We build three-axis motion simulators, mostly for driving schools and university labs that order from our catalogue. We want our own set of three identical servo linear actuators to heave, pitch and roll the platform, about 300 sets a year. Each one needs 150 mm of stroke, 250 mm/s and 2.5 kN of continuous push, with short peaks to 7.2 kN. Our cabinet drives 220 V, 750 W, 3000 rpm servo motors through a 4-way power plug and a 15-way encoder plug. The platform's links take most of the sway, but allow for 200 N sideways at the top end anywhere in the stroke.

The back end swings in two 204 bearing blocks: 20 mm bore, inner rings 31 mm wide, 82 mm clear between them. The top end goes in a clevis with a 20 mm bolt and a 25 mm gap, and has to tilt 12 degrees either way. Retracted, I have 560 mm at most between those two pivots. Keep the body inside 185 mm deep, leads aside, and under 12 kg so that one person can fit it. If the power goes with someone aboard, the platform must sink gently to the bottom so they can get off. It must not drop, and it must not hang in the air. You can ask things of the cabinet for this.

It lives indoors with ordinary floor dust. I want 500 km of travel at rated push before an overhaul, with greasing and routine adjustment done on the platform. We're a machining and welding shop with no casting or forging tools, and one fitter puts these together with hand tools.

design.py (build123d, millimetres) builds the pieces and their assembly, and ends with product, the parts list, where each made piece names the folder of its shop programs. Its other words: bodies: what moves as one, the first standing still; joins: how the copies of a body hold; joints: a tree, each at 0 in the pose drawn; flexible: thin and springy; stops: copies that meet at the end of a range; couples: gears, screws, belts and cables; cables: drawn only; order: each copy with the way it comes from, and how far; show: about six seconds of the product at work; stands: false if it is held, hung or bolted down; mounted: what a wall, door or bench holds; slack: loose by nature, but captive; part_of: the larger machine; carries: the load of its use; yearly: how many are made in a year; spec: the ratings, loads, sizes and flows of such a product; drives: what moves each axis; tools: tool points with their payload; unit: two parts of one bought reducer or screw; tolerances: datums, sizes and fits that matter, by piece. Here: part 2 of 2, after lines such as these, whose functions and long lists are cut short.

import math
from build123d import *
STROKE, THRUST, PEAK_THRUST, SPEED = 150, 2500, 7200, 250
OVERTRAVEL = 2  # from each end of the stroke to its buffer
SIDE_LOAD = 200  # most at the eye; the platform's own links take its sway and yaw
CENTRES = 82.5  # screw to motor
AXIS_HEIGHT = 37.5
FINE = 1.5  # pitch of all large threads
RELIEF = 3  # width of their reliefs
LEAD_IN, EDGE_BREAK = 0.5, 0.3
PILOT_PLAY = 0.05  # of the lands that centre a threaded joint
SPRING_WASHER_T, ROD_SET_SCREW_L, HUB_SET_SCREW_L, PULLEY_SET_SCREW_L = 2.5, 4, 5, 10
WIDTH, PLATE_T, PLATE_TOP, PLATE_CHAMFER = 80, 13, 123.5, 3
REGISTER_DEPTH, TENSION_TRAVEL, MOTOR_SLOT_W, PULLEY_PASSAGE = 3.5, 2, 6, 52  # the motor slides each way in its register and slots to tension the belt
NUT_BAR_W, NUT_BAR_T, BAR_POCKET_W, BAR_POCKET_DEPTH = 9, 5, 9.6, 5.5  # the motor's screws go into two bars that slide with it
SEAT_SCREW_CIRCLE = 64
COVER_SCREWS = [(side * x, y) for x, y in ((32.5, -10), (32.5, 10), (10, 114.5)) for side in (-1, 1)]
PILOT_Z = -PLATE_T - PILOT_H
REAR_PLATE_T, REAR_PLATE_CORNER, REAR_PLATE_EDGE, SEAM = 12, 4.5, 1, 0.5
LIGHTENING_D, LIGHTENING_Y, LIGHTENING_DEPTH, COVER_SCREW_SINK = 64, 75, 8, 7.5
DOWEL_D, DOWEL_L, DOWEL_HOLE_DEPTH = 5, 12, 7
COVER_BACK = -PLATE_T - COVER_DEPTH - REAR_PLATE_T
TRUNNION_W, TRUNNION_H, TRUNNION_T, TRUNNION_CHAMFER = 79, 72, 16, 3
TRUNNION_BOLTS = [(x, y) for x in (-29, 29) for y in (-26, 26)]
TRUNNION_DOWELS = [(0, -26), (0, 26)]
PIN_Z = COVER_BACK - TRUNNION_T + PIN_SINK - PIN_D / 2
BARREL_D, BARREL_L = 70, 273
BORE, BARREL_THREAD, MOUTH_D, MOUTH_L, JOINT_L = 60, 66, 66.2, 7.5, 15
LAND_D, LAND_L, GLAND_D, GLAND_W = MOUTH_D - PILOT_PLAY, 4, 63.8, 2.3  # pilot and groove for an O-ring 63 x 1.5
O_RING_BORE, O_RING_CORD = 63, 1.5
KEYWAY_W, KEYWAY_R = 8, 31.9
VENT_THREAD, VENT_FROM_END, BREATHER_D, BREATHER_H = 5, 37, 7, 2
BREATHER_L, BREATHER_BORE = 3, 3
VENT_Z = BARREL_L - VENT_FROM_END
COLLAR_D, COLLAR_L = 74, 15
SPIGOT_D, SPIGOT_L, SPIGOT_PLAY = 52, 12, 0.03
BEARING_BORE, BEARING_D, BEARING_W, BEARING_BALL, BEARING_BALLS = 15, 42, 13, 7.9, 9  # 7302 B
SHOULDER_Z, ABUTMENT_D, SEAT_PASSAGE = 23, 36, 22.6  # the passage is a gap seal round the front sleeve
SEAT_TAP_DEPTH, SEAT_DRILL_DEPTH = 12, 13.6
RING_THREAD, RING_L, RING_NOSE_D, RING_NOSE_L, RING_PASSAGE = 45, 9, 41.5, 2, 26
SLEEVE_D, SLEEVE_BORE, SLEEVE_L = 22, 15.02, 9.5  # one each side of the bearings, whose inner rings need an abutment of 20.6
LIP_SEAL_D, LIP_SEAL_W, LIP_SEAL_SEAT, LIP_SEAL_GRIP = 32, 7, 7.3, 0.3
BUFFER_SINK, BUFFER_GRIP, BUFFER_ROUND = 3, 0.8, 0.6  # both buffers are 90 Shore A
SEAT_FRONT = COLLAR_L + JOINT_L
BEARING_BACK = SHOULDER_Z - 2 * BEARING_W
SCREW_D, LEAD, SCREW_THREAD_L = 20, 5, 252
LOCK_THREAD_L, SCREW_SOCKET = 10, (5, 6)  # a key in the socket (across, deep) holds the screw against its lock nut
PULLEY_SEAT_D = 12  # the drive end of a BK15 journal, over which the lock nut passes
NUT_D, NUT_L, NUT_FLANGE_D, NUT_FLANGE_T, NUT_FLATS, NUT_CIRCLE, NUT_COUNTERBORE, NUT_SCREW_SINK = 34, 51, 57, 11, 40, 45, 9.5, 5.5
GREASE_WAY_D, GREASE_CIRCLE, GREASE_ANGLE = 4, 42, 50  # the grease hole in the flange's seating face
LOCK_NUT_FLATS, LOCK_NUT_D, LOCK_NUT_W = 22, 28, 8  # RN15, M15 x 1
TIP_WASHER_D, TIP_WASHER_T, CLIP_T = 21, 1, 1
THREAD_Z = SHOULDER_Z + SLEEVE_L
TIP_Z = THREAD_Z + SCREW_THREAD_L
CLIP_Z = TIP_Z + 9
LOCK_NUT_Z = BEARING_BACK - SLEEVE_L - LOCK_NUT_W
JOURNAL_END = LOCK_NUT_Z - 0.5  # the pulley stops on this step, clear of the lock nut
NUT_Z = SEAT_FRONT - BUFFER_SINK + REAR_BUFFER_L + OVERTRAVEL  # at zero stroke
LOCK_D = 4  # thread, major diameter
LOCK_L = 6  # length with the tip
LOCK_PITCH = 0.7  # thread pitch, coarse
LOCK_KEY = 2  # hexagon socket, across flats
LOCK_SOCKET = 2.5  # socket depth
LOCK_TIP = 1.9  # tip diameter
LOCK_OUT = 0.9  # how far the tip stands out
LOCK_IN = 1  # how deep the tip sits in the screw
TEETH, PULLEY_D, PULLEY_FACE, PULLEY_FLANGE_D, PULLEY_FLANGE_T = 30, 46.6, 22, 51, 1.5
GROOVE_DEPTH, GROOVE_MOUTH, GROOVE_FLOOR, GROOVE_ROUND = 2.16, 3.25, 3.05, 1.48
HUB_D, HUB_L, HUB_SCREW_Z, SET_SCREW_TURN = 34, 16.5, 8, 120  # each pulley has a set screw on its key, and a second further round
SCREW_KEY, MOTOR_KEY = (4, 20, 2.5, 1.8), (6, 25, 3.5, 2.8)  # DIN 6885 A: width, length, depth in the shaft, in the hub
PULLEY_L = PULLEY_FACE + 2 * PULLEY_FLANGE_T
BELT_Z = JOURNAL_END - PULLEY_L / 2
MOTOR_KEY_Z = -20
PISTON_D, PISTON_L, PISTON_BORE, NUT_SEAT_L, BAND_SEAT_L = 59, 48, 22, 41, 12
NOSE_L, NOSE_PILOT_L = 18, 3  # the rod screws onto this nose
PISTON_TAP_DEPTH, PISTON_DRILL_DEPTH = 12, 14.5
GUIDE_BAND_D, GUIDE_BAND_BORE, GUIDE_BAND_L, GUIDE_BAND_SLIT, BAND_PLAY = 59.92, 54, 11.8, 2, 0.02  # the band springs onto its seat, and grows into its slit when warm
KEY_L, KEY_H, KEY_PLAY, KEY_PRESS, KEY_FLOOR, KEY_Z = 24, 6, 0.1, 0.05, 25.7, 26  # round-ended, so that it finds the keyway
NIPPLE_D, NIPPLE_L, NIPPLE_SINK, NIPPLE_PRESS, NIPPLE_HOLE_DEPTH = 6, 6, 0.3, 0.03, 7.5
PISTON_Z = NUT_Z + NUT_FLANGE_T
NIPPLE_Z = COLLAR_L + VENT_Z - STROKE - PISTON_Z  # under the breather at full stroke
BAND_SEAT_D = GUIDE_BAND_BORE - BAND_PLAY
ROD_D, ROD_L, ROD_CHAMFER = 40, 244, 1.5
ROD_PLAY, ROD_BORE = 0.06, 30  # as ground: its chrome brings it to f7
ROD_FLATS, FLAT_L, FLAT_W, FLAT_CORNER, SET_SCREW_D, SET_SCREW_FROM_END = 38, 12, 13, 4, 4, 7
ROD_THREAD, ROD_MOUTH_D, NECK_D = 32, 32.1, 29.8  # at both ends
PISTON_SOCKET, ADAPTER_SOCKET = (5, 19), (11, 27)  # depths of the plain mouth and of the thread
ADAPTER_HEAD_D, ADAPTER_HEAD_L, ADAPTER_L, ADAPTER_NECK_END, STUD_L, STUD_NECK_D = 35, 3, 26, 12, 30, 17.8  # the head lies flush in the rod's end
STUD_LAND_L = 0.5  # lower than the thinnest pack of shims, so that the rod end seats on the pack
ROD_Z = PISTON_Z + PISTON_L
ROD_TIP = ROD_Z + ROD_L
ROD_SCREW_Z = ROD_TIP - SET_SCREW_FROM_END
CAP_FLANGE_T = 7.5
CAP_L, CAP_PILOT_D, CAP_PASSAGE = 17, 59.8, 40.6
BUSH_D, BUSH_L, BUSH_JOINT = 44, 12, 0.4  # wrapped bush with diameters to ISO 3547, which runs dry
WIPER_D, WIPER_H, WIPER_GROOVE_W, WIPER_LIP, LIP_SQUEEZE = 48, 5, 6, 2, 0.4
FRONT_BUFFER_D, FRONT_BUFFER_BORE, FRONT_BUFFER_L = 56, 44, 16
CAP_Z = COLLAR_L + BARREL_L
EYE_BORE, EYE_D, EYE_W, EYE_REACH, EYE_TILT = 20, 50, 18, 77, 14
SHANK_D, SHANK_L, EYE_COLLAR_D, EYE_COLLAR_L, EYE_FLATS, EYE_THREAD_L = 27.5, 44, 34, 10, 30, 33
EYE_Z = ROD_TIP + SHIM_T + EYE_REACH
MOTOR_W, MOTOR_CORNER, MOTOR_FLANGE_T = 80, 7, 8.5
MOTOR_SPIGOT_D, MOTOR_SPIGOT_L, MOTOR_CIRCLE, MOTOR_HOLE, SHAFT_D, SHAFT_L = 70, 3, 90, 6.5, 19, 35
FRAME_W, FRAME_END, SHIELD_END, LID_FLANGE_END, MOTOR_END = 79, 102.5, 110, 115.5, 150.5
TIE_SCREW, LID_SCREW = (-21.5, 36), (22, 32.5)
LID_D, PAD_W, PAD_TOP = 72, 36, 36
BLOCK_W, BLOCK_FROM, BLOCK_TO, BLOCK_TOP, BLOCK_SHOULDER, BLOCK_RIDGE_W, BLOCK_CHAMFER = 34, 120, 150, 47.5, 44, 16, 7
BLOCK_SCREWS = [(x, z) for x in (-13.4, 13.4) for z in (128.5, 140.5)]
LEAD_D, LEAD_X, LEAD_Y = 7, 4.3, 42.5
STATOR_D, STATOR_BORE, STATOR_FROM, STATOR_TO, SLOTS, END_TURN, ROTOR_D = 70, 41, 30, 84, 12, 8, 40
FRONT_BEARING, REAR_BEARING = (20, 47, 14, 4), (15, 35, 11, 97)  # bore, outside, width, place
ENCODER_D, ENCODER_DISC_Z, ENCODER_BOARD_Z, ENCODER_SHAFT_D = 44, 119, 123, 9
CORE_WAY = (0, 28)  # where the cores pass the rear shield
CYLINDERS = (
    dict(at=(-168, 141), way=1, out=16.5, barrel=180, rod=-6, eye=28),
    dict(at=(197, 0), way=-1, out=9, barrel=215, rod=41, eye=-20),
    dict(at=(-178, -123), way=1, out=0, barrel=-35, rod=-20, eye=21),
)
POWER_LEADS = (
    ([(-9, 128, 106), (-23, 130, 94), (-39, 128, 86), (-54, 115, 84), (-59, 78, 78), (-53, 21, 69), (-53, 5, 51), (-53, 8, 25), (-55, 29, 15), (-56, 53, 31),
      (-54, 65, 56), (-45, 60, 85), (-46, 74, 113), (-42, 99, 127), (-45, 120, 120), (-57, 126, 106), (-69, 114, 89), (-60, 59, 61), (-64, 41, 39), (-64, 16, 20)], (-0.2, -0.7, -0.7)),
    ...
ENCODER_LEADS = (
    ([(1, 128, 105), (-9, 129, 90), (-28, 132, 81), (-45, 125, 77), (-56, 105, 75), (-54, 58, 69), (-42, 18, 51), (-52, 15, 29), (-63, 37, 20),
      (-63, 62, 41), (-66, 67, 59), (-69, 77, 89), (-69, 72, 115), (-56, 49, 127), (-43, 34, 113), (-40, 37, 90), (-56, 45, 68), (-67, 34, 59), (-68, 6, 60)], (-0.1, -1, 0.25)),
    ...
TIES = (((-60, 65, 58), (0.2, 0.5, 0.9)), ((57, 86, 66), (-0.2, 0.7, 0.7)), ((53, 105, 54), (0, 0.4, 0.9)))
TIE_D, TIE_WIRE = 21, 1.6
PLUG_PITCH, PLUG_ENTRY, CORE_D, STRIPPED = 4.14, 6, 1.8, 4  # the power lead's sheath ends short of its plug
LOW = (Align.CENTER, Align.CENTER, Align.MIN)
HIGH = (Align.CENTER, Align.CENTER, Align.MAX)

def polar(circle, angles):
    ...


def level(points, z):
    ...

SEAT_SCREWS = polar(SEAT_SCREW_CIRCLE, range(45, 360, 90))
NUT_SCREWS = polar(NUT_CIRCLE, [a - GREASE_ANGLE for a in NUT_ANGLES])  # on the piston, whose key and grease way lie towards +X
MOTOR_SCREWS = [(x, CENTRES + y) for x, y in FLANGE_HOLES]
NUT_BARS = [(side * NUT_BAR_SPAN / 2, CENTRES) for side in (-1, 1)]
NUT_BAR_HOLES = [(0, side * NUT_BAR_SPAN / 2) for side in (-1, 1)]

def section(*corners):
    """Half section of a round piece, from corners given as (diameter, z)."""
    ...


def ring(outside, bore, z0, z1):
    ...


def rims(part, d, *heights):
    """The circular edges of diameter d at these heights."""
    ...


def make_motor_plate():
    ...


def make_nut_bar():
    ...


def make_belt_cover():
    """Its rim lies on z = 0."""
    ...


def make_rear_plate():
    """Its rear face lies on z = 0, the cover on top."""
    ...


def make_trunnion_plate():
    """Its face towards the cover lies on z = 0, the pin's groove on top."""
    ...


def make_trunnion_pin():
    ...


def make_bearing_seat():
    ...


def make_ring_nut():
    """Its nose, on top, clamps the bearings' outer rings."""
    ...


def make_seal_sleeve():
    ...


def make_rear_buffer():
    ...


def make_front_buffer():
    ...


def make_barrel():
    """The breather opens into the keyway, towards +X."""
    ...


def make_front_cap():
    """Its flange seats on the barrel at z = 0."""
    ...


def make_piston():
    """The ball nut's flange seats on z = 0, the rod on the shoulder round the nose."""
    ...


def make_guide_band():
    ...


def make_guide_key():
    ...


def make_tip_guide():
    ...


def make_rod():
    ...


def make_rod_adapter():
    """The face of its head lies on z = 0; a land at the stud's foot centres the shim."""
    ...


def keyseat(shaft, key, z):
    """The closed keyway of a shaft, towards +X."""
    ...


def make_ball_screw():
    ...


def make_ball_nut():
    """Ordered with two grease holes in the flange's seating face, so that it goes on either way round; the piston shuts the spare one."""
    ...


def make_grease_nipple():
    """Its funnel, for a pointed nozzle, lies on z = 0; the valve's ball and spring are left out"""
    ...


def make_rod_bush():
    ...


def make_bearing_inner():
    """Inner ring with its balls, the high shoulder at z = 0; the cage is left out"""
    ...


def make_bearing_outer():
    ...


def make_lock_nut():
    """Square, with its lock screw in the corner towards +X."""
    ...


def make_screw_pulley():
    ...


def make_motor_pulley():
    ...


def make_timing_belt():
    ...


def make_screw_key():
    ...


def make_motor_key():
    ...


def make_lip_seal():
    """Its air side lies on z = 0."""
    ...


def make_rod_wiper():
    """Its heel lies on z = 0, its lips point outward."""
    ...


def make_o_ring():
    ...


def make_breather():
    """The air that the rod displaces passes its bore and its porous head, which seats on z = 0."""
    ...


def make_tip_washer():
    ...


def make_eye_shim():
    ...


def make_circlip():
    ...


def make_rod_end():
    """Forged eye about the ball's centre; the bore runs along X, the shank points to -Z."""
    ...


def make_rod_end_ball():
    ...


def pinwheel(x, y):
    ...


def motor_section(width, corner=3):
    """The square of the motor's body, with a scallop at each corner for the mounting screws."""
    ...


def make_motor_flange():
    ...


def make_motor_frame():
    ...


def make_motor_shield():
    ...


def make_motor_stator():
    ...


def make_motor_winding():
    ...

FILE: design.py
def make_motor_rotor():
    front, rear, shoulder = FRONT_BEARING[3] + FRONT_BEARING[2], REAR_BEARING[3], BELT_Z + PULLEY_L / 2 + HUB_L
    disc_d = ENCODER_D - 12
    with BuildPart() as rotor:
        revolve(section((0, -SHAFT_L), (SHAFT_D, -SHAFT_L), (SHAFT_D, shoulder), (FRONT_BEARING[0], shoulder), (FRONT_BEARING[0], front), (25, front), (25, STATOR_FROM), (ROTOR_D, STATOR_FROM), (ROTOR_D, STATOR_TO),
                        (20, STATOR_TO), (20, rear), (REAR_BEARING[0], rear), (REAR_BEARING[0], SHIELD_END), (ENCODER_SHAFT_D, SHIELD_END), (ENCODER_SHAFT_D, ENCODER_DISC_Z),
                        (disc_d, ENCODER_DISC_Z), (disc_d, ENCODER_DISC_Z + 1), (0, ENCODER_DISC_Z + 1)), Axis.Z)
        chamfer(rims(rotor, SHAFT_D, -SHAFT_L), LEAD_IN)
        with Locations((0, 0, STATOR_FROM)):
            with PolarLocations(ROTOR_D / 2, 8):  # gaps between the magnets
                Box(5, 2, STATOR_TO - STATOR_FROM, align=LOW, mode=Mode.SUBTRACT)
        extrude(keyseat(SHAFT_D, MOTOR_KEY, MOTOR_KEY_Z), amount=MOTOR_KEY[0], mode=Mode.SUBTRACT)
    return rotor.part


def motor_bearing(bore, outside, width, z):
    """A shielded deep-groove bearing, in one piece"""
    step = (outside - bore) / 4
    with BuildPart() as bearing:
        revolve(ring(outside, bore + 0.04, z, z + width), Axis.Z)
        for face in (z, z + width):
            revolve(ring(outside - step, bore + step, face - 0.6, face + 0.6), Axis.Z, mode=Mode.SUBTRACT)
    return bearing.part


def make_motor_front_bearing():
    return motor_bearing(*FRONT_BEARING)


def make_motor_rear_bearing():
    return motor_bearing(*REAR_BEARING)


def make_motor_seal():
    bore, z = FRONT_BEARING[0], -MOTOR_SPIGOT_L
    with BuildPart() as seal:
        revolve(section((bore + 3, z), (32 + 2 * LIP_SQUEEZE, z), (32 + 2 * LIP_SQUEEZE, z + 5), (29, z + 5), (29, z + 1.5), (bore + 5, z + 1.5), (bore + 3, z + 5), (bore - 2 * LIP_SQUEEZE, z + 3.6)), Axis.Z)
    return seal.part


def make_encoder_board():
    """The encoder's board with its read head, line driver and socket, on the encoder's housing."""
    top = ENCODER_BOARD_Z + 1.6
    with BuildPart() as board:
        revolve(section((ENCODER_D - 6, SHIELD_END), (ENCODER_D, SHIELD_END), (ENCODER_D, top), (0, top), (0, ENCODER_BOARD_Z), (ENCODER_D - 6, ENCODER_BOARD_Z)), Axis.Z)
        with Locations((12, 0, ENCODER_BOARD_Z)):
            Box(7, 8, 2.2, align=HIGH)
        with Locations((-9, -6, top), (7, -9, top)):
            Box(10, 6, 1.6, align=LOW)
        with Locations((0, 10, top)):
            Box(18, 5, 11, align=LOW)
    return board.part


def make_encoder_cover():
    wall = 2
    with BuildPart() as lid:
        extrude(Pos(Z=SHIELD_END) * motor_section(FRAME_W - 3), amount=LID_FLANGE_END - SHIELD_END)
        with BuildSketch(Plane.XY.offset(LID_FLANGE_END)):
            Circle(LID_D / 2 - 0.2)
            Rectangle(PAD_W, PAD_TOP, align=(Align.CENTER, Align.MIN))
        extrude(amount=MOTOR_END - LID_FLANGE_END)
        chamfer(lid.faces().sort_by(Axis.Z)[-1].edges(), 0.8)
        with Locations((0, 0, SHIELD_END)):
            Cylinder(LID_D / 2 - wall, MOTOR_END - SHIELD_END - wall, align=LOW, mode=Mode.SUBTRACT)
        with Locations((0, LID_D / 2, 137)):  # window for the cores
            Box(18, 12, 14, mode=Mode.SUBTRACT)
    return lid.part


def make_cable_block():
    half, ridge = BLOCK_W / 2, BLOCK_RIDGE_W / 2
    with BuildPart() as block:
        with BuildSketch(Plane.XY.offset(BLOCK_FROM)):
            Polygon((-half, PAD_TOP), (half, PAD_TOP), (half, BLOCK_SHOULDER), (ridge, BLOCK_TOP), (-ridge, BLOCK_TOP), (-half, BLOCK_SHOULDER), align=None)
        extrude(amount=BLOCK_TO - BLOCK_FROM)
        with BuildSketch(Plane.XZ):
            Polygon((-half, BLOCK_FROM), (half, BLOCK_FROM), (half, BLOCK_TO - BLOCK_CHAMFER), (half - BLOCK_CHAMFER, BLOCK_TO), (BLOCK_CHAMFER - half, BLOCK_TO), (-half, BLOCK_TO - BLOCK_CHAMFER), align=None)
        extrude(amount=BLOCK_TOP, both=True, mode=Mode.INTERSECT)
        with Locations(Location((0, BLOCK_TOP, BLOCK_TO), (45, 0, 0))):
            Box(BLOCK_W, BLOCK_CHAMFER, BLOCK_CHAMFER, mode=Mode.SUBTRACT)
        with Locations((0, PAD_TOP, 137)):  # room for the cores
            Box(18, 19, 14, mode=Mode.SUBTRACT)
        with Locations((-LEAD_X, LEAD_Y, BLOCK_FROM), (LEAD_X, LEAD_Y, BLOCK_FROM)):
            Cylinder(LEAD_D / 2 + 0.1, 12, align=LOW, mode=Mode.SUBTRACT)
        with Locations(*[Location((x, BLOCK_SHOULDER - 2, z), (-90, 0, 0)) for x, z in BLOCK_SCREWS]):
            Cylinder(3, 6, align=LOW, mode=Mode.SUBTRACT)
    return block.part


def make_motor_screw_heads():
    """The bright M3 heads of the tie screws, the encoder cover and the cable block; their shanks are left out"""
    places = [Location((x, y, 5), (180, 0, 0)) for x, y in pinwheel(*TIE_SCREW)] + [Location(at) for at in level(pinwheel(*LID_SCREW), LID_FLANGE_END)]
    places += [Location((x, BLOCK_SHOULDER - 2, z), (-90, 0, 0)) for x, z in BLOCK_SCREWS]
    with BuildPart() as head:
        Cylinder(2.75, 3, align=LOW)
        fillet(rims(head, 5.5, 3), 0.5)
        extrude(key_socket(2.5, 3), amount=-1.8, mode=Mode.SUBTRACT)
    with BuildPart() as heads:
        with Locations(*places):
            add(head.part)
    return heads.part


def make_power_plug():
    """Four-way plug; the cores enter at z = 0."""
    with BuildPart() as plug:
        Box(12, 12, 15, align=LOW)
        chamfer(plug.edges().filter_by(Axis.Z), 0.8)
        with Locations((0, 0, 15)):
            with GridLocations(PLUG_PITCH, PLUG_PITCH, 2, 2):
                Box(3.7, 3.7, 9, align=LOW)
        with Locations((0, 7, 6)):  # latch
            Box(4, 2, 4, align=LOW)
        with Locations((0, 8.5, 2)):
            Box(5, 1.4, 19, align=LOW)
        with BuildSketch(Plane.YZ):  # barb opposite it
            Polygon((-6, 5), (-8.5, 5), (-6, 14), align=None)
        extrude(amount=2, both=True)
        with GridLocations(PLUG_PITCH, PLUG_PITCH, 2, 2):
            Box(3.2, 3.2, PLUG_ENTRY, align=LOW, mode=Mode.SUBTRACT)
    return plug.part


def make_encoder_hood():
    with BuildPart() as hood:
        Box(27, 16, 25, align=LOW)
        chamfer(hood.faces().sort_by(Axis.Z)[0].edges().filter_by(Axis.Y), 3)
        with Locations((0, -8, 15), (0, 8, 15)):
            Box(19, 1.6, 12, mode=Mode.SUBTRACT)
        with Locations(*[Location((x, side * 8, 4.5), (-side * 90, 0, 0)) for x in (-7.5, 7.5) for side in (-1, 1)]):  # the screws that clamp its halves on the lead
            Hole(2.5, 2)
            with Locations((0, 0, -2)):
                Cylinder(1.9, 1.4, align=LOW)
        Cylinder(LEAD_D / 2 + 0.1, 8, align=LOW, mode=Mode.SUBTRACT)
    return hood.part


def make_encoder_plug():
    """Fifteen-way plug, under its hood."""
    with BuildPart() as plug:
        with Locations((0, 0, 25)):
            Box(23, 14, 5, align=LOW)
            with GridLocations(PLUG_PITCH, PLUG_PITCH, 5, 3):
                Box(3.7, 3.7, 13, align=LOW)
    return plug.part


# Bought: fasteners


def key_socket(across, z):
    with BuildSketch(Plane.XY.offset(z), mode=Mode.PRIVATE) as socket:
        RegularPolygon(across / 2, 6, major_radius=False)
    return socket.sketch


def cap_screw(d, length, washers=()):
    """ISO 4762; with captive washers (outside, thickness), z = 0 is the face of the lowest."""
    head, across = {5: (8.5, 4), 6: (10, 5), 10: (16, 8)}[d]
    stack = 0
    with BuildPart() as screw:
        for outside, thickness in washers:
            with Locations((0, 0, stack)):
                Cylinder(outside / 2, thickness, align=LOW)
            stack += thickness
        revolve(section((0, stack - length), (d - 1.2, stack - length), (d, stack - length + 0.6), (d, stack), (head, stack), (head, stack + 0.9 * d), (head - 0.18 * d, stack + d), (0, stack + d)), Axis.Z)
        extrude(key_socket(across, stack + d), amount=-0.55 * d, mode=Mode.SUBTRACT)
    return screw.part


def make_seat_screw():
    return cap_screw(6, 25)


def make_nut_screw():
    return cap_screw(5, 16)


def make_cover_screw():
    return cap_screw(6, 50)


def make_trunnion_screw():
    return cap_screw(10, 30)


def make_motor_screw():
    return cap_screw(5, 25, washers=((10, 1), (8.8, 1.6)))


def make_spring_washer():
    with BuildPart() as washer:
        revolve(ring(16, 10.2, 0, SPRING_WASHER_T), Axis.Z)
        with Locations(Location((8, 0, SPRING_WASHER_T / 2), (30, 0, 0))):
            Box(8, 0.4, 10, mode=Mode.SUBTRACT)
    return washer.part


def set_screw(d, length):
    with BuildPart() as screw:
        Cylinder(d / 2, length, align=HIGH)
        chamfer(rims(screw, d, -length), 0.6)
        extrude(key_socket(d / 2, 0), amount=-0.4 * d, mode=Mode.SUBTRACT)
    return screw.part


def make_rod_set_screw():
    return set_screw(SET_SCREW_D, ROD_SET_SCREW_L)


def make_hub_set_screw():
    return set_screw(5, HUB_SET_SCREW_L)


def make_pulley_set_screw():
    return set_screw(5, PULLEY_SET_SCREW_L)


def make_lock_screw():
    up = (Align.CENTER, Align.CENTER, Align.MIN)
    with BuildPart() as screw:
        with Locations((0, 0, LOCK_OUT)):
            Cylinder(LOCK_D / 2, LOCK_L - LOCK_OUT, align=up)
        chamfer(screw.edges().filter_by(GeomType.CIRCLE), 0.6 * LOCK_PITCH)
        with Locations((0, 0, LOCK_OUT)):
            Cylinder(LOCK_TIP / 2, LOCK_IN, align=up, mode=Mode.SUBTRACT)
        with BuildSketch(Plane.XY.offset(LOCK_L)):
            RegularPolygon(LOCK_KEY / 2, 6, major_radius=False)
        extrude(amount=-LOCK_SOCKET, mode=Mode.SUBTRACT)
    return screw.part


def make_lock_tip():
    with BuildPart() as tip:
        Cylinder(LOCK_TIP / 2, LOCK_OUT + LOCK_IN, align=(Align.CENTER, Align.CENTER, Align.MIN))
        chamfer(tip.edges().sort_by(Axis.Z)[0], 0.08 * LOCK_TIP)
    return tip.part


def make_dowel():
    with BuildPart() as dowel:
        Cylinder(DOWEL_D / 2, DOWEL_L, align=LOW)
        chamfer(dowel.edges().filter_by(GeomType.CIRCLE), LEAD_IN)
    return dowel.part


# Places

FRAMES = [Location(Plane((*c["at"], AXIS_HEIGHT), x_dir=(0, c["way"], 0), z_dir=(c["way"], 0, 0))) for c in CYLINDERS]
RODS = [frame * Pos(Z=c["out"]) for frame, c in zip(FRAMES, CYLINDERS)]
SCREWS = [frame * Rot(Z=90) for frame in FRAMES]
MOTORS = [frame * Pos(Y=CENTRES) for frame in FRAMES]
ROTORS = [motor * Rot(Z=90 + 180 / TEETH) for motor in MOTORS]  # half a tooth on, as the belt has an odd count
BARRELS = [frame * Pos(Z=COLLAR_L) * Rot(Z=c["barrel"]) for frame, c in zip(FRAMES, CYLINDERS)]
PISTONS = [rod * Rot(Z=c["barrel"]) for rod, c in zip(RODS, CYLINDERS)]  # keyed to their barrels
TUBES = [rod * Rot(Z=c["rod"]) for rod, c in zip(RODS, CYLINDERS)]
EYES = [rod * Pos(Z=EYE_Z) * Rot(Z=c["eye"]) for rod, c in zip(RODS, CYLINDERS)]
FLIP = Rot(X=180)


def heading(at, way):
    """At a point, with Z along a way and X as near the rod's direction as it can lie."""
    z = Vector(way).normalized()
    return Location(Plane(at, x_dir=Vector(0, 0, 1) - z * z.Z, z_dir=z))


POWER_PLUGS = [frame * heading(points[-1], way) * Pos(Z=STRIPPED) for frame, (points, way) in zip(FRAMES, POWER_LEADS)]
ENCODER_PLUGS = [frame * heading(points[-1], way) for frame, (points, way) in zip(FRAMES, ENCODER_LEADS)]


def placed(piece, bases, *places):
    """A copy at each place, in each of the three cylinders."""
    return [base * place * piece for base in bases for place in places or [Location()]]


def radial(r, z, turn=0):
    """On a radius, with Z pointing outward and X along the axis."""
    return Rot(Z=turn) * Location(Plane((r, 0, z), x_dir=(0, 0, 1), z_dir=(1, 0, 0)))


def set_screws(shaft, key, length, z):
    """A pulley's two: one on the key's back, one on the shaft."""
    return radial(shaft / 2 - key[2] + key[0] + length, z), radial(shaft / 2 + length, z, SET_SCREW_TURN)


if __name__ == "__main__":
    bearings = Pos(Z=BEARING_BACK), Pos(Z=SHOULDER_Z) * FLIP  # back to back
    assembly = Compound(children=[
        *placed(make_motor_plate(), FRAMES),  # Motor plate
        *placed(make_nut_bar(), FRAMES, *[Pos(x, y, BAR_POCKET_DEPTH - PLATE_T - NUT_BAR_T) for x, y in NUT_BARS]),  # Nut bar
        *placed(make_belt_cover(), FRAMES, Pos(Z=-PLATE_T)),  # Belt cover
        *placed(make_rear_plate(), FRAMES, Pos(Z=COVER_BACK)),  # Rear plate
        *placed(make_cover_screw(), FRAMES, *[Pos(x, y, COVER_BACK + COVER_SCREW_SINK) * FLIP for x, y in COVER_SCREWS]),  # Cover screw
        *placed(make_dowel(), FRAMES, *[Pos(x, y, COVER_BACK + DOWEL_HOLE_DEPTH) * FLIP for x, y in TRUNNION_DOWELS]),  # Dowel
        *placed(make_trunnion_plate(), FRAMES, Pos(Z=COVER_BACK) * FLIP),  # Trunnion plate
        *placed(make_trunnion_pin(), FRAMES, Pos(Z=PIN_Z) * Rot(Y=90)),  # Trunnion pin
        *placed(make_spring_washer(), FRAMES, *[Pos(x, y, COVER_BACK - TRUNNION_T) * FLIP for x, y in TRUNNION_BOLTS]),  # Spring washer
        *placed(make_trunnion_screw(), FRAMES, *[Pos(x, y, COVER_BACK - TRUNNION_T - SPRING_WASHER_T) * FLIP for x, y in TRUNNION_BOLTS]),  # Trunnion screw
        *placed(make_bearing_seat(), FRAMES),  # Bearing seat
        *placed(make_seat_screw(), FRAMES, *[Pos(x, y, PILOT_Z) * FLIP for x, y in SEAT_SCREWS]),  # Seat screw
        *placed(make_bearing_outer(), FRAMES, *bearings),  # Bearing outer ring
        *placed(make_bearing_inner(), FRAMES, *bearings),  # Bearing inner ring
        *placed(make_ring_nut(), FRAMES, Pos(Z=BEARING_BACK - RING_L)),  # Ring nut
        *placed(make_lip_seal(), FRAMES, Pos(Z=BEARING_BACK - RING_L + LIP_SEAL_SEAT - LIP_SEAL_W)),  # Lip seal
        *placed(make_rear_buffer(), FRAMES, Pos(Z=SEAT_FRONT - BUFFER_SINK)),  # Rear buffer
        *placed(make_o_ring(), FRAMES, Pos(Z=COLLAR_L + LAND_L + GLAND_W / 2), Pos(Z=CAP_Z - LAND_L - GLAND_W / 2)),  # O-ring
        *placed(make_barrel(), BARRELS),  # Barrel
        *placed(make_breather(), BARRELS, radial(BARREL_D / 2, VENT_Z)),  # Breather
        *placed(make_front_cap(), FRAMES, Pos(Z=CAP_Z)),  # Front cap
        *placed(make_rod_bush(), FRAMES, Pos(Z=CAP_Z - CAP_L + BUFFER_SINK)),  # Rod bush
        *placed(make_rod_wiper(), FRAMES, Pos(Z=CAP_Z + CAP_FLANGE_T - WIPER_LIP - WIPER_GROOVE_W)),  # Rod wiper seal
        *placed(make_front_buffer(), FRAMES, Pos(Z=CAP_Z - CAP_L + BUFFER_SINK - FRONT_BUFFER_L)),  # Front buffer
        *placed(make_ball_screw(), SCREWS),  # Ball screw
        *placed(make_seal_sleeve(), SCREWS, Pos(Z=BEARING_BACK - SLEEVE_L), Pos(Z=SHOULDER_Z)),  # Seal sleeve
        *placed(make_lock_nut(), SCREWS, Pos(Z=LOCK_NUT_Z)),  # Lock nut
        *placed(make_lock_screw(), SCREWS, radial(BEARING_BORE / 2, LOCK_NUT_Z + LOCK_NUT_W / 2)),  # Lock screw
        *placed(make_lock_tip(), SCREWS, radial(BEARING_BORE / 2, LOCK_NUT_Z + LOCK_NUT_W / 2)),  # Lock screw tip
        *placed(make_screw_key(), SCREWS, radial(PULLEY_SEAT_D / 2 - SCREW_KEY[2], BELT_Z)),  # Screw key
        *placed(make_screw_pulley(), SCREWS, Pos(Z=BELT_Z)),  # Screw pulley
        *placed(make_pulley_set_screw(), SCREWS, *set_screws(PULLEY_SEAT_D, SCREW_KEY, PULLEY_SET_SCREW_L, BELT_Z)),  # Pulley set screw
        *placed(make_tip_guide(), SCREWS, Pos(Z=TIP_Z)),  # Tip guide
        *placed(make_tip_washer(), SCREWS, Pos(Z=CLIP_Z - TIP_WASHER_T)),  # Tip washer
        *placed(make_circlip(), SCREWS, Pos(Z=CLIP_Z)),  # Circlip
        *placed(make_ball_nut(), PISTONS, Pos(Z=NUT_Z) * Rot(Z=-GREASE_ANGLE)),  # Ball nut
        *placed(make_nut_screw(), PISTONS, *[Pos(x, y, NUT_Z + NUT_SCREW_SINK) * FLIP for x, y in NUT_SCREWS]),  # Nut screw
        *placed(make_piston(), PISTONS, Pos(Z=PISTON_Z)),  # Piston
        *placed(make_guide_band(), PISTONS, Pos(Z=PISTON_Z + BAND_SEAT_L - GUIDE_BAND_L)),  # Guide band
        *placed(make_guide_key(), PISTONS, radial(KEY_FLOOR, PISTON_Z + KEY_Z)),  # Guide key
        *placed(make_grease_nipple(), PISTONS, radial(PISTON_D / 2 - NIPPLE_SINK, PISTON_Z + NIPPLE_Z)),  # Grease nipple
        *placed(make_rod(), TUBES, Pos(Z=ROD_Z)),  # Rod
        *placed(make_rod_adapter(), TUBES, Pos(Z=ROD_TIP)),  # Rod adapter
        *placed(make_rod_set_screw(), TUBES, radial(NECK_D / 2 + ROD_SET_SCREW_L, ROD_SCREW_Z, 90)),  # Rod set screw
        *placed(make_eye_shim(), TUBES, Pos(Z=ROD_TIP)),  # Eye shim
        *placed(make_rod_end(), EYES),  # Rod end
        *placed(make_rod_end_ball(), EYES),  # Rod end ball
        *placed(make_motor_flange(), MOTORS),  # Motor flange
        *placed(make_motor_frame(), MOTORS),  # Motor frame
        *placed(make_motor_shield(), MOTORS),  # Motor shield
        *placed(make_motor_stator(), MOTORS),  # Motor stator
        *placed(make_motor_winding(), MOTORS),  # Motor winding
        *placed(make_motor_front_bearing(), MOTORS),  # Motor front bearing
        *placed(make_motor_rear_bearing(), MOTORS),  # Motor rear bearing
        *placed(make_motor_seal(), MOTORS),  # Motor seal
        *placed(make_encoder_board(), MOTORS),  # Encoder board
        *placed(make_encoder_cover(), MOTORS),  # Encoder cover
        *placed(make_cable_block(), MOTORS),  # Cable block
        *placed(make_motor_screw_heads(), MOTORS),  # Motor case screws
        *placed(make_motor_rotor(), ROTORS),  # Motor rotor
        *placed(make_motor_key(), ROTORS, radial(SHAFT_D / 2 - MOTOR_KEY[2], MOTOR_KEY_Z)),  # Motor key
        *placed(make_motor_pulley(), ROTORS, Pos(Z=BELT_Z)),  # Motor pulley
        *placed(make_hub_set_screw(), ROTORS, *set_screws(SHAFT_D, MOTOR_KEY, HUB_SET_SCREW_L, JOURNAL_END + HUB_SCREW_Z)),  # Hub set screw
        *placed(make_motor_screw(), FRAMES, *[Pos(x, y, MOTOR_FLANGE_T) for x, y in MOTOR_SCREWS]),  # Motor screw
        *placed(make_timing_belt(), FRAMES, Pos(Z=BELT_Z)),  # Timing belt
        *placed(make_power_plug(), POWER_PLUGS),  # Power plug
        *placed(make_encoder_hood(), ENCODER_PLUGS),  # Encoder plug hood
        *placed(make_encoder_plug(), ENCODER_PLUGS),  # Encoder plug
    ])


# The product


def thread(male, d, pitch, start, end):
    start, end = [p if isinstance(p, tuple) else (0, 0, p) for p in (start, end)]
    return {"male": male, "d": d, "pitch": pitch, "from": list(start), "to": list(end)}


def tapped(d, pitch, points, z0, z1):
    return [thread(False, d, pitch, (x, y, z0), (x, y, z1)) for x, y in points]


def pulley_threads(bore, key, outside, z):
    return [thread(False, 5, 0.8, *[(*polar(d, [turn])[0], z) for d in (inside, outside)]) for turn, inside in ((0, bore + 2 * key[3]), (SET_SCREW_TURN, bore))]


def made(name, material, finish, *threads):
    return {name: {"folder": name.lower().replace(" ", "_"), "material": material, "finish": finish, **({"threads": list(threads)} if threads else {})}}


def bought(name, what, material, finish, grams, *threads):
    return {name: {"bought": what, "material": material, "finish": finish, "grams": grams, **({"threads": list(threads)} if threads else {})}}


def fit(d, z, size, **more):
    """A round face about the piece's axis, and its band."""
    return {"at": [-d / 2, 0, z], "size": size, **more}


def flanks(width, x, z, band):
    return [{"at": [x, side * width / 2, z], "place": band} for side in (-1, 1)]


def drawing(datums, *features):
    return {"general": "ISO 2768-mK", **({"datums": datums} if datums else {}), "features": list(features)}


def spot(place, *point):
    return [round(v, 3) for v in (place * Pos(*point)).position]


def way(place, *direction):
    return [round(v, 4) for v in ((place * Pos(*direction)).position - place.position).normalized()]


def cable(place, d, finish, points, first, last):
    """Through points of a cylinder's frame, heading at each from the one before to the one after."""
    ways = [first, *[tuple((Vector(b) - Vector(a)).normalized() + (Vector(c) - Vector(b)).normalized()) for a, b, c in zip(points, points[1:], points[2:])], last]
    return {"d": d, "finish": finish, "through": [["frame", spot(place, *p), way(place, *w)] for p, w in zip(points, ways)]}


def lead(k, x, points, last):
    exit_y = CENTRES + LEAD_Y
    return cable(FRAMES[k], LEAD_D, "black rubber", [(x, exit_y, BLOCK_FROM + 11), (x, exit_y, BLOCK_FROM), *points], (0, 0, -1), last)


def tie(k):
    """Two turns of wire round the bundle of leads."""
    points = [(*polar(TIE_D, [a])[0], TIE_WIRE * (a / 360 - 1)) for a in range(0, 721, 60)]
    return cable(FRAMES[k] * heading(*TIES[k]), TIE_WIRE, "black plastic", points, (0, 1, 0), (0, 1, 0))


def cores(k):
    """U, V, W and earth, from the sheath into the plug and, inside the motor, to the winding and the rear shield; and the encoder's loom to its socket."""
    start, ends = BLOCK_FROM + 11, ((-2.5, -1.5, STATOR_TO + END_TURN), (0, -1.5, STATOR_TO + END_TURN), (2.5, -1.5, STATOR_TO + END_TURN), (-9, 0, SHIELD_END))
    found = []
    for (dx, dy, z), finish, (sx, sy) in zip(ends, ("red rubber", "yellow rubber", "blue rubber", "green rubber"), ((-1, -1), (1, -1), (1, 1), (-1, 1))):
        bend = (-LEAD_X + sx, (LEAD_Y + CORE_WAY[1]) / 2, start + 7 + sy)
        points = [(-LEAD_X + sx, LEAD_Y + sy, start), bend, (-LEAD_X + sx, CORE_WAY[1] - sy, start), (dx, CORE_WAY[1] + dy, SHIELD_END + 6), (dx, CORE_WAY[1] + dy, z)]
        tail = [(sx, sy, -STRIPPED - 3), *[(sx * PLUG_PITCH / 2, sy * PLUG_PITCH / 2, depth) for depth in (0, PLUG_ENTRY)]]
        found += [cable(MOTORS[k], CORE_D, finish, points, (0, 0, 1), (0, 0, -1)), cable(POWER_PLUGS[k], CORE_D, finish, tail, (0, 0, 1), (0, 0, 1))]
    loom = [(LEAD_X, LEAD_Y, start), (LEAD_X, LEAD_Y - 10, start + 10), (LEAD_X, 20, start + 13), (LEAD_X, 10, ENCODER_BOARD_Z + 12.6)]
    return [*found, cable(MOTORS[k], 3, "grey rubber", loom, (0, 0, 1), (0, -0.3, -1))]


PER_CYLINDER = {"Nut bar": 2, "Cover screw": 6, "Dowel": 2, "Spring washer": 4, "Trunnion screw": 4, "Seat screw": 4, "Bearing outer ring": 2, "Bearing inner ring": 2, "Seal sleeve": 2, "O-ring": 2, "Nut screw": 6,
                "Pulley set screw": 2, "Hub set screw": 2, "Motor screw": 4}
MOTOR_PARTS = ("Motor flange", "Motor frame", "Motor shield", "Motor stator", "Motor winding", "Motor front bearing", "Motor rear bearing", "Motor seal", "Encoder board", "Encoder cover", "Cable block", "Motor case screws", "Motor rotor")
THREE = range(len(CYLINDERS))


def of(k, *names):
    """The copies of these pieces in cylinder k."""
    return [f"{name}-{k * PER_CYLINDER.get(name, 1) + i + 1}" for name in names for i in range(PER_CYLINDER.get(name, 1))]


def steps(k):
    front, back = way(FRAMES[k], 0, 0, 1), way(FRAMES[k], 0, 0, -1)
    keyed = way(BARRELS[k], 1, 0, 0)
    outer, inner, o_rings, sleeves = [of(k, name) for name in ("Bearing outer ring", "Bearing inner ring", "O-ring", "Seal sleeve")]

    def put(copies, side=None, travel=None):
        return {"put": of(k, copies) if isinstance(copies, str) else copies, **({"from": side, "travel": travel} if side else {})}

    def group(name, side, travel, *inside):
        return [{"group": f"{name} {k + 1}", "steps": list(inside)}, put([f"@{name} {k + 1}"], side, travel)]

    def pair(name, place):
        return [put([copy], way(place * Rot(Z=turn), 1, 0, 0), 20) for copy, turn in zip(of(k, name), (0, SET_SCREW_TURN))]

    return [
        put("Motor plate", [0, 0, 1], 10),
        *group("screw unit", front, 55, put("Bearing seat"), put([outer[1], inner[1]], back, 40), put([outer[0], inner[0]], back, 30), put("Ring nut", back, 15), put("Lip seal", back, 12),
               put("Rear buffer", front, 10), put(o_rings[:1], front, 16),
               *group("spindle", front, 120, put(of(k, "Ball screw", "Ball nut")), put(sleeves[1:], back, 85),
                      *group("piston", front, 260, put("Piston"), put("Guide band", back, 18), put("Guide key", keyed, 8), put("Grease nipple", keyed, 10)), put("Nut screw", back, 25),
                      put("Tip guide", front, 18), put("Tip washer", front, 10), put("Circlip", front, 10), put("Rod", front, 200), put("Rod adapter", front, 32), put("Rod set screw", way(TUBES[k], 0, 1, 0), 10)),
               put(sleeves[:1], back, 50), put("Lock nut", back, 40), put(of(k, "Lock screw", "Lock screw tip"), way(SCREWS[k], 1, 0, 0), 10)),
        put("Seat screw", back, 30), put("Barrel", front, 390), put("Breather", keyed, 8),
        *group("cap", front, 140, put("Front cap"), put("Rod bush", back, 28), put("Rod wiper seal", front, 12), put("Front buffer", back, 10), put(o_rings[1:], back, 26)),
        put("Eye shim", front, 35), put(of(k, "Rod end", "Rod end ball"), front, 35),
        put("Screw key", [0, 0, 1], 8), put("Screw pulley", back, 36), *pair("Pulley set screw", SCREWS[k]), put("Nut bar", back, 10),
        {"put": of(k, "Timing belt"), "in_place": "wound"},  # an endless belt, hung slack on the screw's pulley
        *group("motor", front, 55, put(of(k, *MOTOR_PARTS)), put("Motor key", way(ROTORS[k], 1, 0, 0), 8), put("Motor pulley", back, 36), *pair("Hub set screw", ROTORS[k])),
        put("Motor screw", front, 30),  # tightened while 300 N draws the motor away from the screw; the belt is tensioned again in the same way, with the cover on
        *group("cover", back, 45, put("Rear plate"), put("Belt cover", front, 10), put("Dowel", back, 12)),
        put("Cover screw", back, 60),
        *group("trunnion", back, 12, put("Trunnion plate"), put("Trunnion pin", back, 15)),
        put("Spring washer", back, 8), put("Trunnion screw", back, 40),
        put("Power plug", [0, 0, 1], 5), put(of(k, "Encoder plug hood", "Encoder plug"), [0, 0, 1], 5),  # they come fitted to the motor's leads
    ]

ALUMINIUM, STEEL, MILD_STEEL = "aluminium 6061-T6", "steel C45", "mild steel S235"
MOTOR = "AC servo motor, frame 80, 220 V 750 W, 2.39 N m, 3000 rpm, with 2500-line encoder"
BALL_SCREW = f"ball screw and nut 20 x 5, SFI 2005, thread {SCREW_THREAD_L} long, ends and grease holes machined to order, 15.2 kN"
BEARING = "angular contact ball bearing 7302 B, 15 x 42 x 13, 40 degrees, matched pair DB, light preload"  # clamped back to back, the pair sets its own preload
ROD_END = "forged rod end SI 20 T/K, female M20 x 1.5, eye 50, bore 20, 42.5 kN"
LOCK_SCREW = "set screw with brass tip M4 x 6, socket 2"
ENCODER_PLUG = "encoder plug, 15-way, keyed, with hood"

product = {
    "name": "Servo linear actuator: set of three fold-back electric cylinders, 750 W",
    "yearly": 300,
    "part_of": "three-axis motion simulator",
    "stands": False,
    "mounted": [copy for k in THREE for copy in of(k, "Trunnion pin")],
    "pieces": {
        **made("Motor plate", ALUMINIUM, "#1c1c1e paint", *tapped(6, 1, COVER_SCREWS[:4], 0, PILOT_Z), *tapped(6, 1, COVER_SCREWS[4:], -REGISTER_DEPTH, PILOT_Z)),
        **made("Nut bar", MILD_STEEL, "blackened steel", *tapped(5, 0.8, NUT_BAR_HOLES, 0, NUT_BAR_T)),
        **made("Belt cover", MILD_STEEL, "#1c1c1e paint"),
        **made("Rear plate", MILD_STEEL, "#1c1c1e paint", *tapped(10, 1.5, TRUNNION_BOLTS, 0, REAR_PLATE_T)),
        **made("Trunnion plate", "structural steel S355", "blackened steel"),
        **made("Trunnion pin", "structural steel S355", "blackened steel"),
        **made("Bearing seat", STEEL, "blackened steel", thread(True, BARREL_THREAD, FINE, SEAT_FRONT, COLLAR_L + LAND_L + GLAND_W), thread(False, RING_THREAD, FINE, -SPIGOT_L, BEARING_BACK - RING_NOSE_L), *tapped(6, 1, SEAT_SCREWS, 0, SEAT_TAP_DEPTH)),
        **made("Ring nut", STEEL, "blackened steel", thread(True, RING_THREAD, FINE, 0, RING_L - RING_NOSE_L)),
        **made("Seal sleeve", STEEL, "bright steel"),
        **made("Rear buffer", "rubber NBR", "black rubber"),
        **made("Front buffer", "rubber NBR", "black rubber"),
        **made("Barrel", ALUMINIUM, "#6f6238 anodised aluminium", thread(False, BARREL_THREAD, FINE, MOUTH_L, JOINT_L), thread(False, BARREL_THREAD, FINE, BARREL_L - MOUTH_L, BARREL_L - JOINT_L),
               thread(False, VENT_THREAD, 0.8, (BARREL_D / 2, 0, VENT_Z), (KEYWAY_R, 0, VENT_Z))),
        **made("Front cap", ALUMINIUM, "aluminium", thread(True, BARREL_THREAD, FINE, -JOINT_L, -LAND_L - GLAND_W)),
        **made("Piston", ALUMINIUM, "aluminium", thread(True, ROD_THREAD, FINE, PISTON_L + NOSE_L, PISTON_L + NOSE_PILOT_L + RELIEF), *tapped(5, 0.8, NUT_SCREWS, 0, PISTON_TAP_DEPTH)),
        **made("Guide band", "acetal (POM)", "white plastic"),
        **made("Guide key", "phosphor bronze", "bronze"),
        **made("Tip guide", "acetal (POM)", "white plastic"),
        **made("Rod", STEEL, "chrome", thread(False, ROD_THREAD, FINE, *PISTON_SOCKET), thread(False, ROD_THREAD, FINE, *[ROD_L - depth for depth in ADAPTER_SOCKET]),
               thread(False, SET_SCREW_D, 0.7, (0, ROD_FLATS / 2, ROD_L - SET_SCREW_FROM_END), (0, ROD_MOUTH_D / 2, ROD_L - SET_SCREW_FROM_END))),
        **made("Rod adapter", STEEL, "zinc steel", thread(True, ROD_THREAD, FINE, -ADAPTER_L, -ADAPTER_NECK_END), thread(True, EYE_BORE, FINE, STUD_L, STUD_LAND_L + RELIEF)),
        **bought("Ball screw", BALL_SCREW, "bearing steel", "bright steel", 663, thread(True, SCREW_D, LEAD, THREAD_Z, TIP_Z), thread(True, BEARING_BORE, 1, JOURNAL_END, JOURNAL_END + LOCK_THREAD_L)),
        **bought("Ball nut", BALL_SCREW, "bearing steel", "grey steel", 290, thread(False, SCREW_D, LEAD, 1, NUT_L - 1)),
        **bought("Bearing outer ring", BEARING, "bearing steel", "bright steel", 42),
        **bought("Bearing inner ring", BEARING, "bearing steel", "bright steel", 40),
        **bought("Lock nut", "precision lock nut RN15, M15 x 1, 22 square, 8 wide", "steel", "blackened steel", 18, thread(False, BEARING_BORE, 1, 0, LOCK_NUT_W),
                 thread(False, LOCK_D, LOCK_PITCH, (BEARING_BORE / 2, 0, LOCK_NUT_W / 2), (LOCK_NUT_D / 2, 0, LOCK_NUT_W / 2))),
        **bought("Lock screw", LOCK_SCREW, "steel, 45H", "blackened steel", 0.3, thread(True, LOCK_D, LOCK_PITCH, LOCK_OUT, LOCK_L)),
        **bought("Lock screw tip", LOCK_SCREW, "brass", "brass", 0.046),
        **bought("Rod bush", "wrapped composite bush 40 x 44 x 12", "mild steel strip with sintered bronze and PTFE lining", "tin-plated steel", 24),
        **bought("Grease nipple", "press-in grease nipple 6 x 6, flush, with ball valve, JB/T 7940.4", "brass", "brass", 1),
        **bought("Eye shim", "shim ring 20 x 28 x 1, steel, DIN 988", "steel", "bright steel", 2.4),
        **bought("Screw pulley", "timing pulley HTD 5M, 30 teeth, 20 mm belt, bore 12, keyway, two set screws", "aluminium 6061", "aluminium", 99, *pulley_threads(PULLEY_SEAT_D, SCREW_KEY, PULLEY_D - 2 * GROOVE_DEPTH, 0)),
        **bought("Motor pulley", "timing pulley HTD 5M, 30 teeth, 20 mm belt, bore 19, keyway, hub, one flange", "aluminium 6061", "aluminium", 112, *pulley_threads(SHAFT_D, MOTOR_KEY, HUB_D, PULLEY_L / 2 + HUB_SCREW_Z)),
        "Timing belt": {"bought": "timing belt HTD 5M, 20 wide, endless, 315 long, 63 teeth", "material": "rubber", "finish": "black rubber", "grams": 22, "flexible": True},
        **bought("Screw key", "parallel key DIN6885 A 4 x 4 x 20, steel C45", STEEL, "bright steel", 2.4),
        **bought("Motor key", "parallel key DIN6885 A 6 x 6 x 25, steel C45", STEEL, "bright steel", 6.7),
        **bought("Lip seal", "rotary shaft seal 22 x 32 x 7, type A, nbr", "rubber", "black rubber", 6),
        **bought("Rod wiper seal", "rod wiper seal 40 x 48 x 5, nitrile u-cup", "rubber NBR", "black rubber", 2.8),
        **bought("Breather", "breather plug M5, sintered stainless filter, slotted head", "stainless steel", "bright steel", 0.9, thread(True, VENT_THREAD, 0.8, -BREATHER_L, 0)),
        **bought("Tip washer", "shim ring 15 x 21 x 1, steel, DIN 988", "steel", "bright steel", 1.3),
        **bought("Circlip", "shaft circlip DIN 471 15 x 1, groove 14.3 x 1.1", "spring steel", "blackened spring steel", 0.7),
        **bought("Rod end", ROD_END, "zinc steel", "#b4b19c zinc steel", 300, thread(False, EYE_BORE, FINE, -EYE_REACH, EYE_THREAD_L - EYE_REACH)),
        **bought("Rod end ball", ROD_END, "bearing steel", "chrome", 94),
        **bought("Motor flange", MOTOR, "aluminium", "#1c1c1e paint", 150),
        **bought("Motor frame", MOTOR, "aluminium", "#1c1c1e paint", 400),
        **bought("Motor shield", MOTOR, "aluminium", "#1c1c1e paint", 100),
        **bought("Motor stator", MOTOR, "electrical steel", "grey steel", 700),
        **bought("Motor winding", MOTOR, "copper", "copper", 350),
        **bought("Motor front bearing", MOTOR, "bearing steel", "bright steel", 105),
        **bought("Motor rear bearing", MOTOR, "bearing steel", "bright steel", 45),
        **bought("Motor seal", MOTOR, "rubber", "black rubber", 5),
        **bought("Encoder board", MOTOR, "FR4", "green plastic", 30),
        **bought("Encoder cover", MOTOR, "aluminium", "#141416 paint", 100),
        **bought("Cable block", MOTOR, "PA6-GF30", "#1c1c1e plastic", 10),
        **bought("Motor case screws", MOTOR, "steel", "zinc steel", 6),
        **bought("Motor rotor", MOTOR, "steel", "bright steel", 760),
        **bought("Power plug", "motor power plug, 4-way, keyed, 600 V 9.5 A", "PA6", "#e6e2d3 plastic", 5),
        **bought("Encoder plug hood", ENCODER_PLUG, "PA6", "black plastic", 8),
        **bought("Encoder plug", ENCODER_PLUG, "PA6", "#e6e2d3 plastic", 6),
        **bought("Motor screw", "socket cap screw M5 x 25 with captive spring and plain washers, 12.9", "steel", "blackened steel", 6.3, thread(True, 5, 0.8, -22.4, 0)),
        **bought("Spring washer", "spring lock washer M10, DIN 7980, square section, 10.2 x 16 x 2.5", "spring steel", "blackened steel", 2.3),
        "O-ring": {"bought": f"ORING {O_RING_BORE}x{O_RING_CORD}", "material": "rubber NBR"},
        "Cover screw": {"bought": "ISO4762 M6x50", "finish": "blackened steel"},
        "Seat screw": {"bought": "ISO4762 M6x25", "finish": "blackened steel"},
        "Nut screw": {"bought": "ISO4762 M5x16", "finish": "blackened steel"},
        "Trunnion screw": {"bought": "ISO4762 M10x30", "finish": "blackened steel"},
        "Rod set screw": {"bought": "ISO4026 M4x4", "finish": "blackened steel"},
        "Hub set screw": {"bought": "ISO4026 M5x5", "finish": "blackened steel"},
        "Pulley set screw": {"bought": "ISO4026 M5x10", "finish": "blackened steel"},
        "Dowel": {"bought": "ISO2338 5x12"},
    },
    "bodies": {
        "frame": [copy for k in THREE for copy in of(k, "Motor plate")],  # three separate housings, which only the platform joins
        **{f"rod {k + 1}": of(k, "Ball nut", "Nut screw", "Piston", "Guide band", "Guide key", "Grease nipple", "Rod", "Rod adapter", "Rod set screw", "Eye shim", "Rod end") for k in THREE},
        **{f"ball {k + 1}": of(k, "Rod end ball") for k in THREE},
        **{f"screw {k + 1}": of(k, "Ball screw", "Bearing inner ring", "Seal sleeve", "Lock nut", "Lock screw", "Lock screw tip", "Screw key", "Screw pulley", "Pulley set screw", "Tip guide", "Tip washer", "Circlip") for k in THREE},
        **{f"rotor {k + 1}": of(k, "Motor rotor", "Motor key", "Motor pulley", "Hub set screw") for k in THREE},
    },
    "joins": [join for k in THREE for join in (
        [*of(k, "Trunnion pin", "Trunnion plate"), "weld"],  # a 5 mm MAG fillet along each side of the pin; the beads are left out
        [*of(k, "Belt cover", "Rear plate"), "weld"],  # MAG round both ends and ground flush, the middle of each long side left open; the beads are left out
        [*of(k, "Rod bush", "Front cap"), "press"],
        [*of(k, "Guide key", "Piston"), "press"],
        [*of(k, "Grease nipple", "Piston"), "press"],
        [*of(k, "Lip seal", "Ring nut"), "press"],
        [*of(k, "Rear buffer", "Bearing seat"), "press"],
        [*of(k, "Front buffer", "Front cap"), "press"],
        [*of(k, "Rod wiper seal", "Front cap"), "press"],  # folded into a closed groove, in which its outer lip is squeezed
        [*of(k, "Circlip", "Ball screw"), "snap"],
        *[[dowel, *of(k, "Rear plate"), "press"] for dowel in of(k, "Dowel")],
    )],
    "joints": [joint for k, c in enumerate(CYLINDERS) for joint in (
        {"name": f"stroke {k + 1}", "type": "slide", "on": "frame", "moves": f"rod {k + 1}", "at": spot(FRAMES[k], 0, 0, CAP_Z), "axis": way(FRAMES[k], 0, 0, 1), "range": [-OVERTRAVEL - c["out"], STROKE + OVERTRAVEL - c["out"]]},
        {"name": f"screw {k + 1}", "type": "hinge", "on": "frame", "moves": f"screw {k + 1}", "at": spot(FRAMES[k], 0, 0, SHOULDER_Z - BEARING_W), "axis": way(FRAMES[k], 0, 0, 1)},
        {"name": f"motor {k + 1}", "type": "hinge", "on": "frame", "moves": f"rotor {k + 1}", "at": spot(MOTORS[k], 0, 0, STATOR_FROM), "axis": way(FRAMES[k], 0, 0, 1)},
        {"name": f"eye {k + 1}", "type": "ball", "on": f"rod {k + 1}", "moves": f"ball {k + 1}", "at": spot(EYES[k], 0, 0, 0), "axis": way(EYES[k], 1, 0, 0), "range": [-EYE_TILT, EYE_TILT], "slack": True},
    )],
    # The buffers give until the rubber fills its room, 9 mm further at the rear and 7 mm further at the front. An overrun at rated speed and load
    "stops": [stop for k, c in enumerate(CYLINDERS) for stop in (
        {"joint": f"stroke {k + 1}", "at": -OVERTRAVEL - c["out"], "between": of(k, "Ball nut", "Rear buffer")},
        {"joint": f"stroke {k + 1}", "at": STROKE + OVERTRAVEL - c["out"], "between": of(k, "Piston", "Front buffer")},
    )],
    "couples": [couple for k in THREE for couple in (
        {"follows": f"screw {k + 1}", "drive": f"stroke {k + 1}", "ratio": -360 / LEAD, "between": of(k, "Ball screw", "Ball nut"), "unit": True},
        {"follows": f"motor {k + 1}", "drive": f"screw {k + 1}", "ratio": 1, "between": of(k, "Motor pulley", "Screw pulley"), "belt": of(k, "Timing belt")[0]},
    )],
    # 2.39 N m rated and 7.17 at peak, through 1 : 1 and a lead of 5, at 80 to 85 % efficiency
    "drives": [{"joint": f"stroke {k + 1}", "by": of(k, "Motor stator", "Motor rotor"), "rated": THRUST, "peak": PEAK_THRUST, "speed": SPEED, "brake": False} for k in THREE],
    "carries": [{"on": of(k, "Rod end ball"), "newtons": THRUST, "way": way(FRAMES[k], 0, 0, -1)} for k in THREE],
    "tools": [{"on": of(k, "Rod end ball")[0], "at": spot(EYES[k], 0, 0, 0), "payload_kg": round(THRUST / 9.81)} for k in THREE],
    # Each cylinder has a servo drive in the simulator's cabinet (230 V AC, with breaker, braking resistor, stop button and dynamic brake)
    # The dynamic brake is a normally closed relay that shorts U, V and W whenever the stop button, a fault or a loss of mains cuts the drive:
    # the motor then brakes as a generator, and the rated load sinks onto the rear buffer at about 10 mm/s.
    # Its rails:
    #   motor, three phases at 220 V, 3 A rated and 9 A peak: 4-way plug, power lead 4 x 0.75 mm2, U, V, W to the winding and earth to the rear shield;
    #   encoder, 5 V 0.2 A, with A, B, Z and U, V, W back to the drive: 15-way plug, screened lead, loom to the socket on the encoder's board.
    # The drive also guards the motor against overload, from the current that it measures. Earth reaches the housing through the motor's flange and screws, whose seats are bare.
    # There is no holding brake and no limit switch: the drive homes on the rear buffer under a torque limit and backs off to zero stroke
    "cables": [wire for k in THREE for wire in (lead(k, -LEAD_X * CYLINDERS[k]["way"], *POWER_LEADS[k]), lead(k, LEAD_X * CYLINDERS[k]["way"], *ENCODER_LEADS[k]), *cores(k), tie(k))],
    # Every thread is drawn up tight on its shoulder: ring nut 60 N m, lock nut 20, adapter and rod together 100 (the piston held by the nut's flats), cap and barrel together 60, rod end 60.
    # Thread lock goes on each that has no spring washer, but for the breather and the rod end.
    # The eye is squared to its clevis by its shim, with the rod held by its flats: packs of 0.6 to 1.35 mm turn it 12 degrees for each 0.05, and it is tightened on them.
    # Every 100 km the breather is unscrewed and a pointed nozzle put through its hole: at full stroke it meets the piston's nipple and greases the ball nut,
    # at zero stroke it greases the keyway. The bush runs dry, and the bearings are packed for life between their lip seal and gap seal.
    "order": [step for k in THREE for step in steps(k)],
    "show": [
        {"move": {f"stroke {k + 1}": to - CYLINDERS[k]["out"] for k, to in enumerate(strokes)}, "seconds": 1.2}
        for strokes in ((STROKE, STROKE, STROKE), (STROKE, 20, 20), (75, STROKE, 0), (75, 0, STROKE), [c["out"] for c in CYLINDERS])
    ],
    "tolerances": {
        "Motor plate": drawing([[0, CENTRES / 2, 0], [0, 0, -PLATE_T / 2], [WIDTH / 2, CENTRES / 2, -PLATE_T / 2]], fit(SPIGOT_D, -PLATE_T / 2, "H7", ra=0.8),
                               *[{"at": [x, y, PILOT_Z / 2], "position": 0.2} for x, y in COVER_SCREWS + SEAT_SCREWS]),
        "Bearing seat": drawing([[SEAT_SCREW_CIRCLE / 2, 0, 0], [(SPIGOT_D - SPIGOT_PLAY) / 2, 0, -SPIGOT_L / 2]], fit(SPIGOT_D - SPIGOT_PLAY, -SPIGOT_L / 2, "h7"),
                                fit(BEARING_D, SHOULDER_Z - BEARING_W, "H6", position=0.03, ra=0.8), fit(LAND_D, COLLAR_L + LAND_L / 2, "h7", position=0.05), fit(GLAND_D, COLLAR_L + LAND_L + GLAND_W / 2, "h9")),
        "Ring nut": drawing([], fit(LIP_SEAL_D, LIP_SEAL_SEAT / 2, "H8")),
        "Seal sleeve": drawing([], fit(SLEEVE_BORE, SLEEVE_L / 2, "H7"), fit(SLEEVE_D, SLEEVE_L / 2, "h8", ra=0.4)),
        "Barrel": drawing([[(BARREL_D + MOUTH_D) / 4 + 0.2, 0, 0], [-BORE / 2, 0, BARREL_L / 2]], fit(BORE, BARREL_L / 2, "H8", ra=0.8), *[fit(MOUTH_D, z, "H7", position=0.05) for z in (LAND_L, BARREL_L - LAND_L)],
                          *flanks(KEYWAY_W, (BORE / 2 + KEYWAY_R) / 2, BARREL_L / 2, 0.02)),
        "Front cap": drawing([[(BARREL_D + LAND_D) / 4, 0, 0], [LAND_D / 2, 0, -LAND_L / 2]], fit(LAND_D, -LAND_L / 2, "h7"), fit(GLAND_D, -LAND_L - GLAND_W / 2, "h9"),
                             fit(BUSH_D, -BUSH_L / 2, "H7", position=0.03), fit(WIPER_D, CAP_FLANGE_T - WIPER_LIP - WIPER_GROOVE_W / 2, "H9")),
        "Piston": drawing([[-NUT_CIRCLE / 2, 0, 0], [-NUT_D / 2, 0, NUT_SEAT_L / 2]], fit(NUT_D, NUT_SEAT_L / 2, "H7"), fit(BAND_SEAT_D, BAND_SEAT_L / 2, "h7", position=0.03),
                          fit(ROD_MOUTH_D - PILOT_PLAY, PISTON_L + NOSE_PILOT_L / 2, "h7", position=0.05), {"at": [PISTON_D / 2 - NIPPLE_L / 2, 0, NIPPLE_Z], "size": "H7"},
                          *flanks(KEYWAY_W - KEY_PLAY - KEY_PRESS, KEY_FLOOR + 1, KEY_Z, 0.012)),
        "Guide band": drawing([], {"at": [0, GUIDE_BAND_D / 2, GUIDE_BAND_L / 2], "size": "h8"}, {"at": [0, GUIDE_BAND_BORE / 2, GUIDE_BAND_L / 2], "size": "H8"}),
        "Guide key": drawing([], *flanks(KEYWAY_W - KEY_PLAY, 0, KEY_H / 2, 0.01)),
        "Rod": drawing([[(ROD_D + ROD_MOUTH_D) / 4, 0, 0], [-(ROD_D - ROD_PLAY) / 2, 0, ROD_L / 2]], fit(ROD_D - ROD_PLAY, ROD_L / 2, "h6", ra=0.4), fit(ROD_MOUTH_D, NOSE_PILOT_L / 2, "H7", position=0.05),
                       fit(ADAPTER_HEAD_D, ROD_L - ADAPTER_HEAD_L / 2, "H8")),
        "Rod adapter": drawing([], fit(ADAPTER_HEAD_D - PILOT_PLAY, -ADAPTER_HEAD_L / 2, "h8"), fit(EYE_BORE - PILOT_PLAY, STUD_LAND_L / 2, "h9")),
    },
    "spec": {"grams": 29400, "volts": 220, "watts": 2250, "rpm": 3000,
             "loads": [{"on": of(k, "Rod end ball")[0], "newtons": newtons, "way": way(FRAMES[k], *along)} for newtons, along in ((PEAK_THRUST, (0, 0, -1)), (SIDE_LOAD, (1, 0, 0))) for k in THREE]},
}
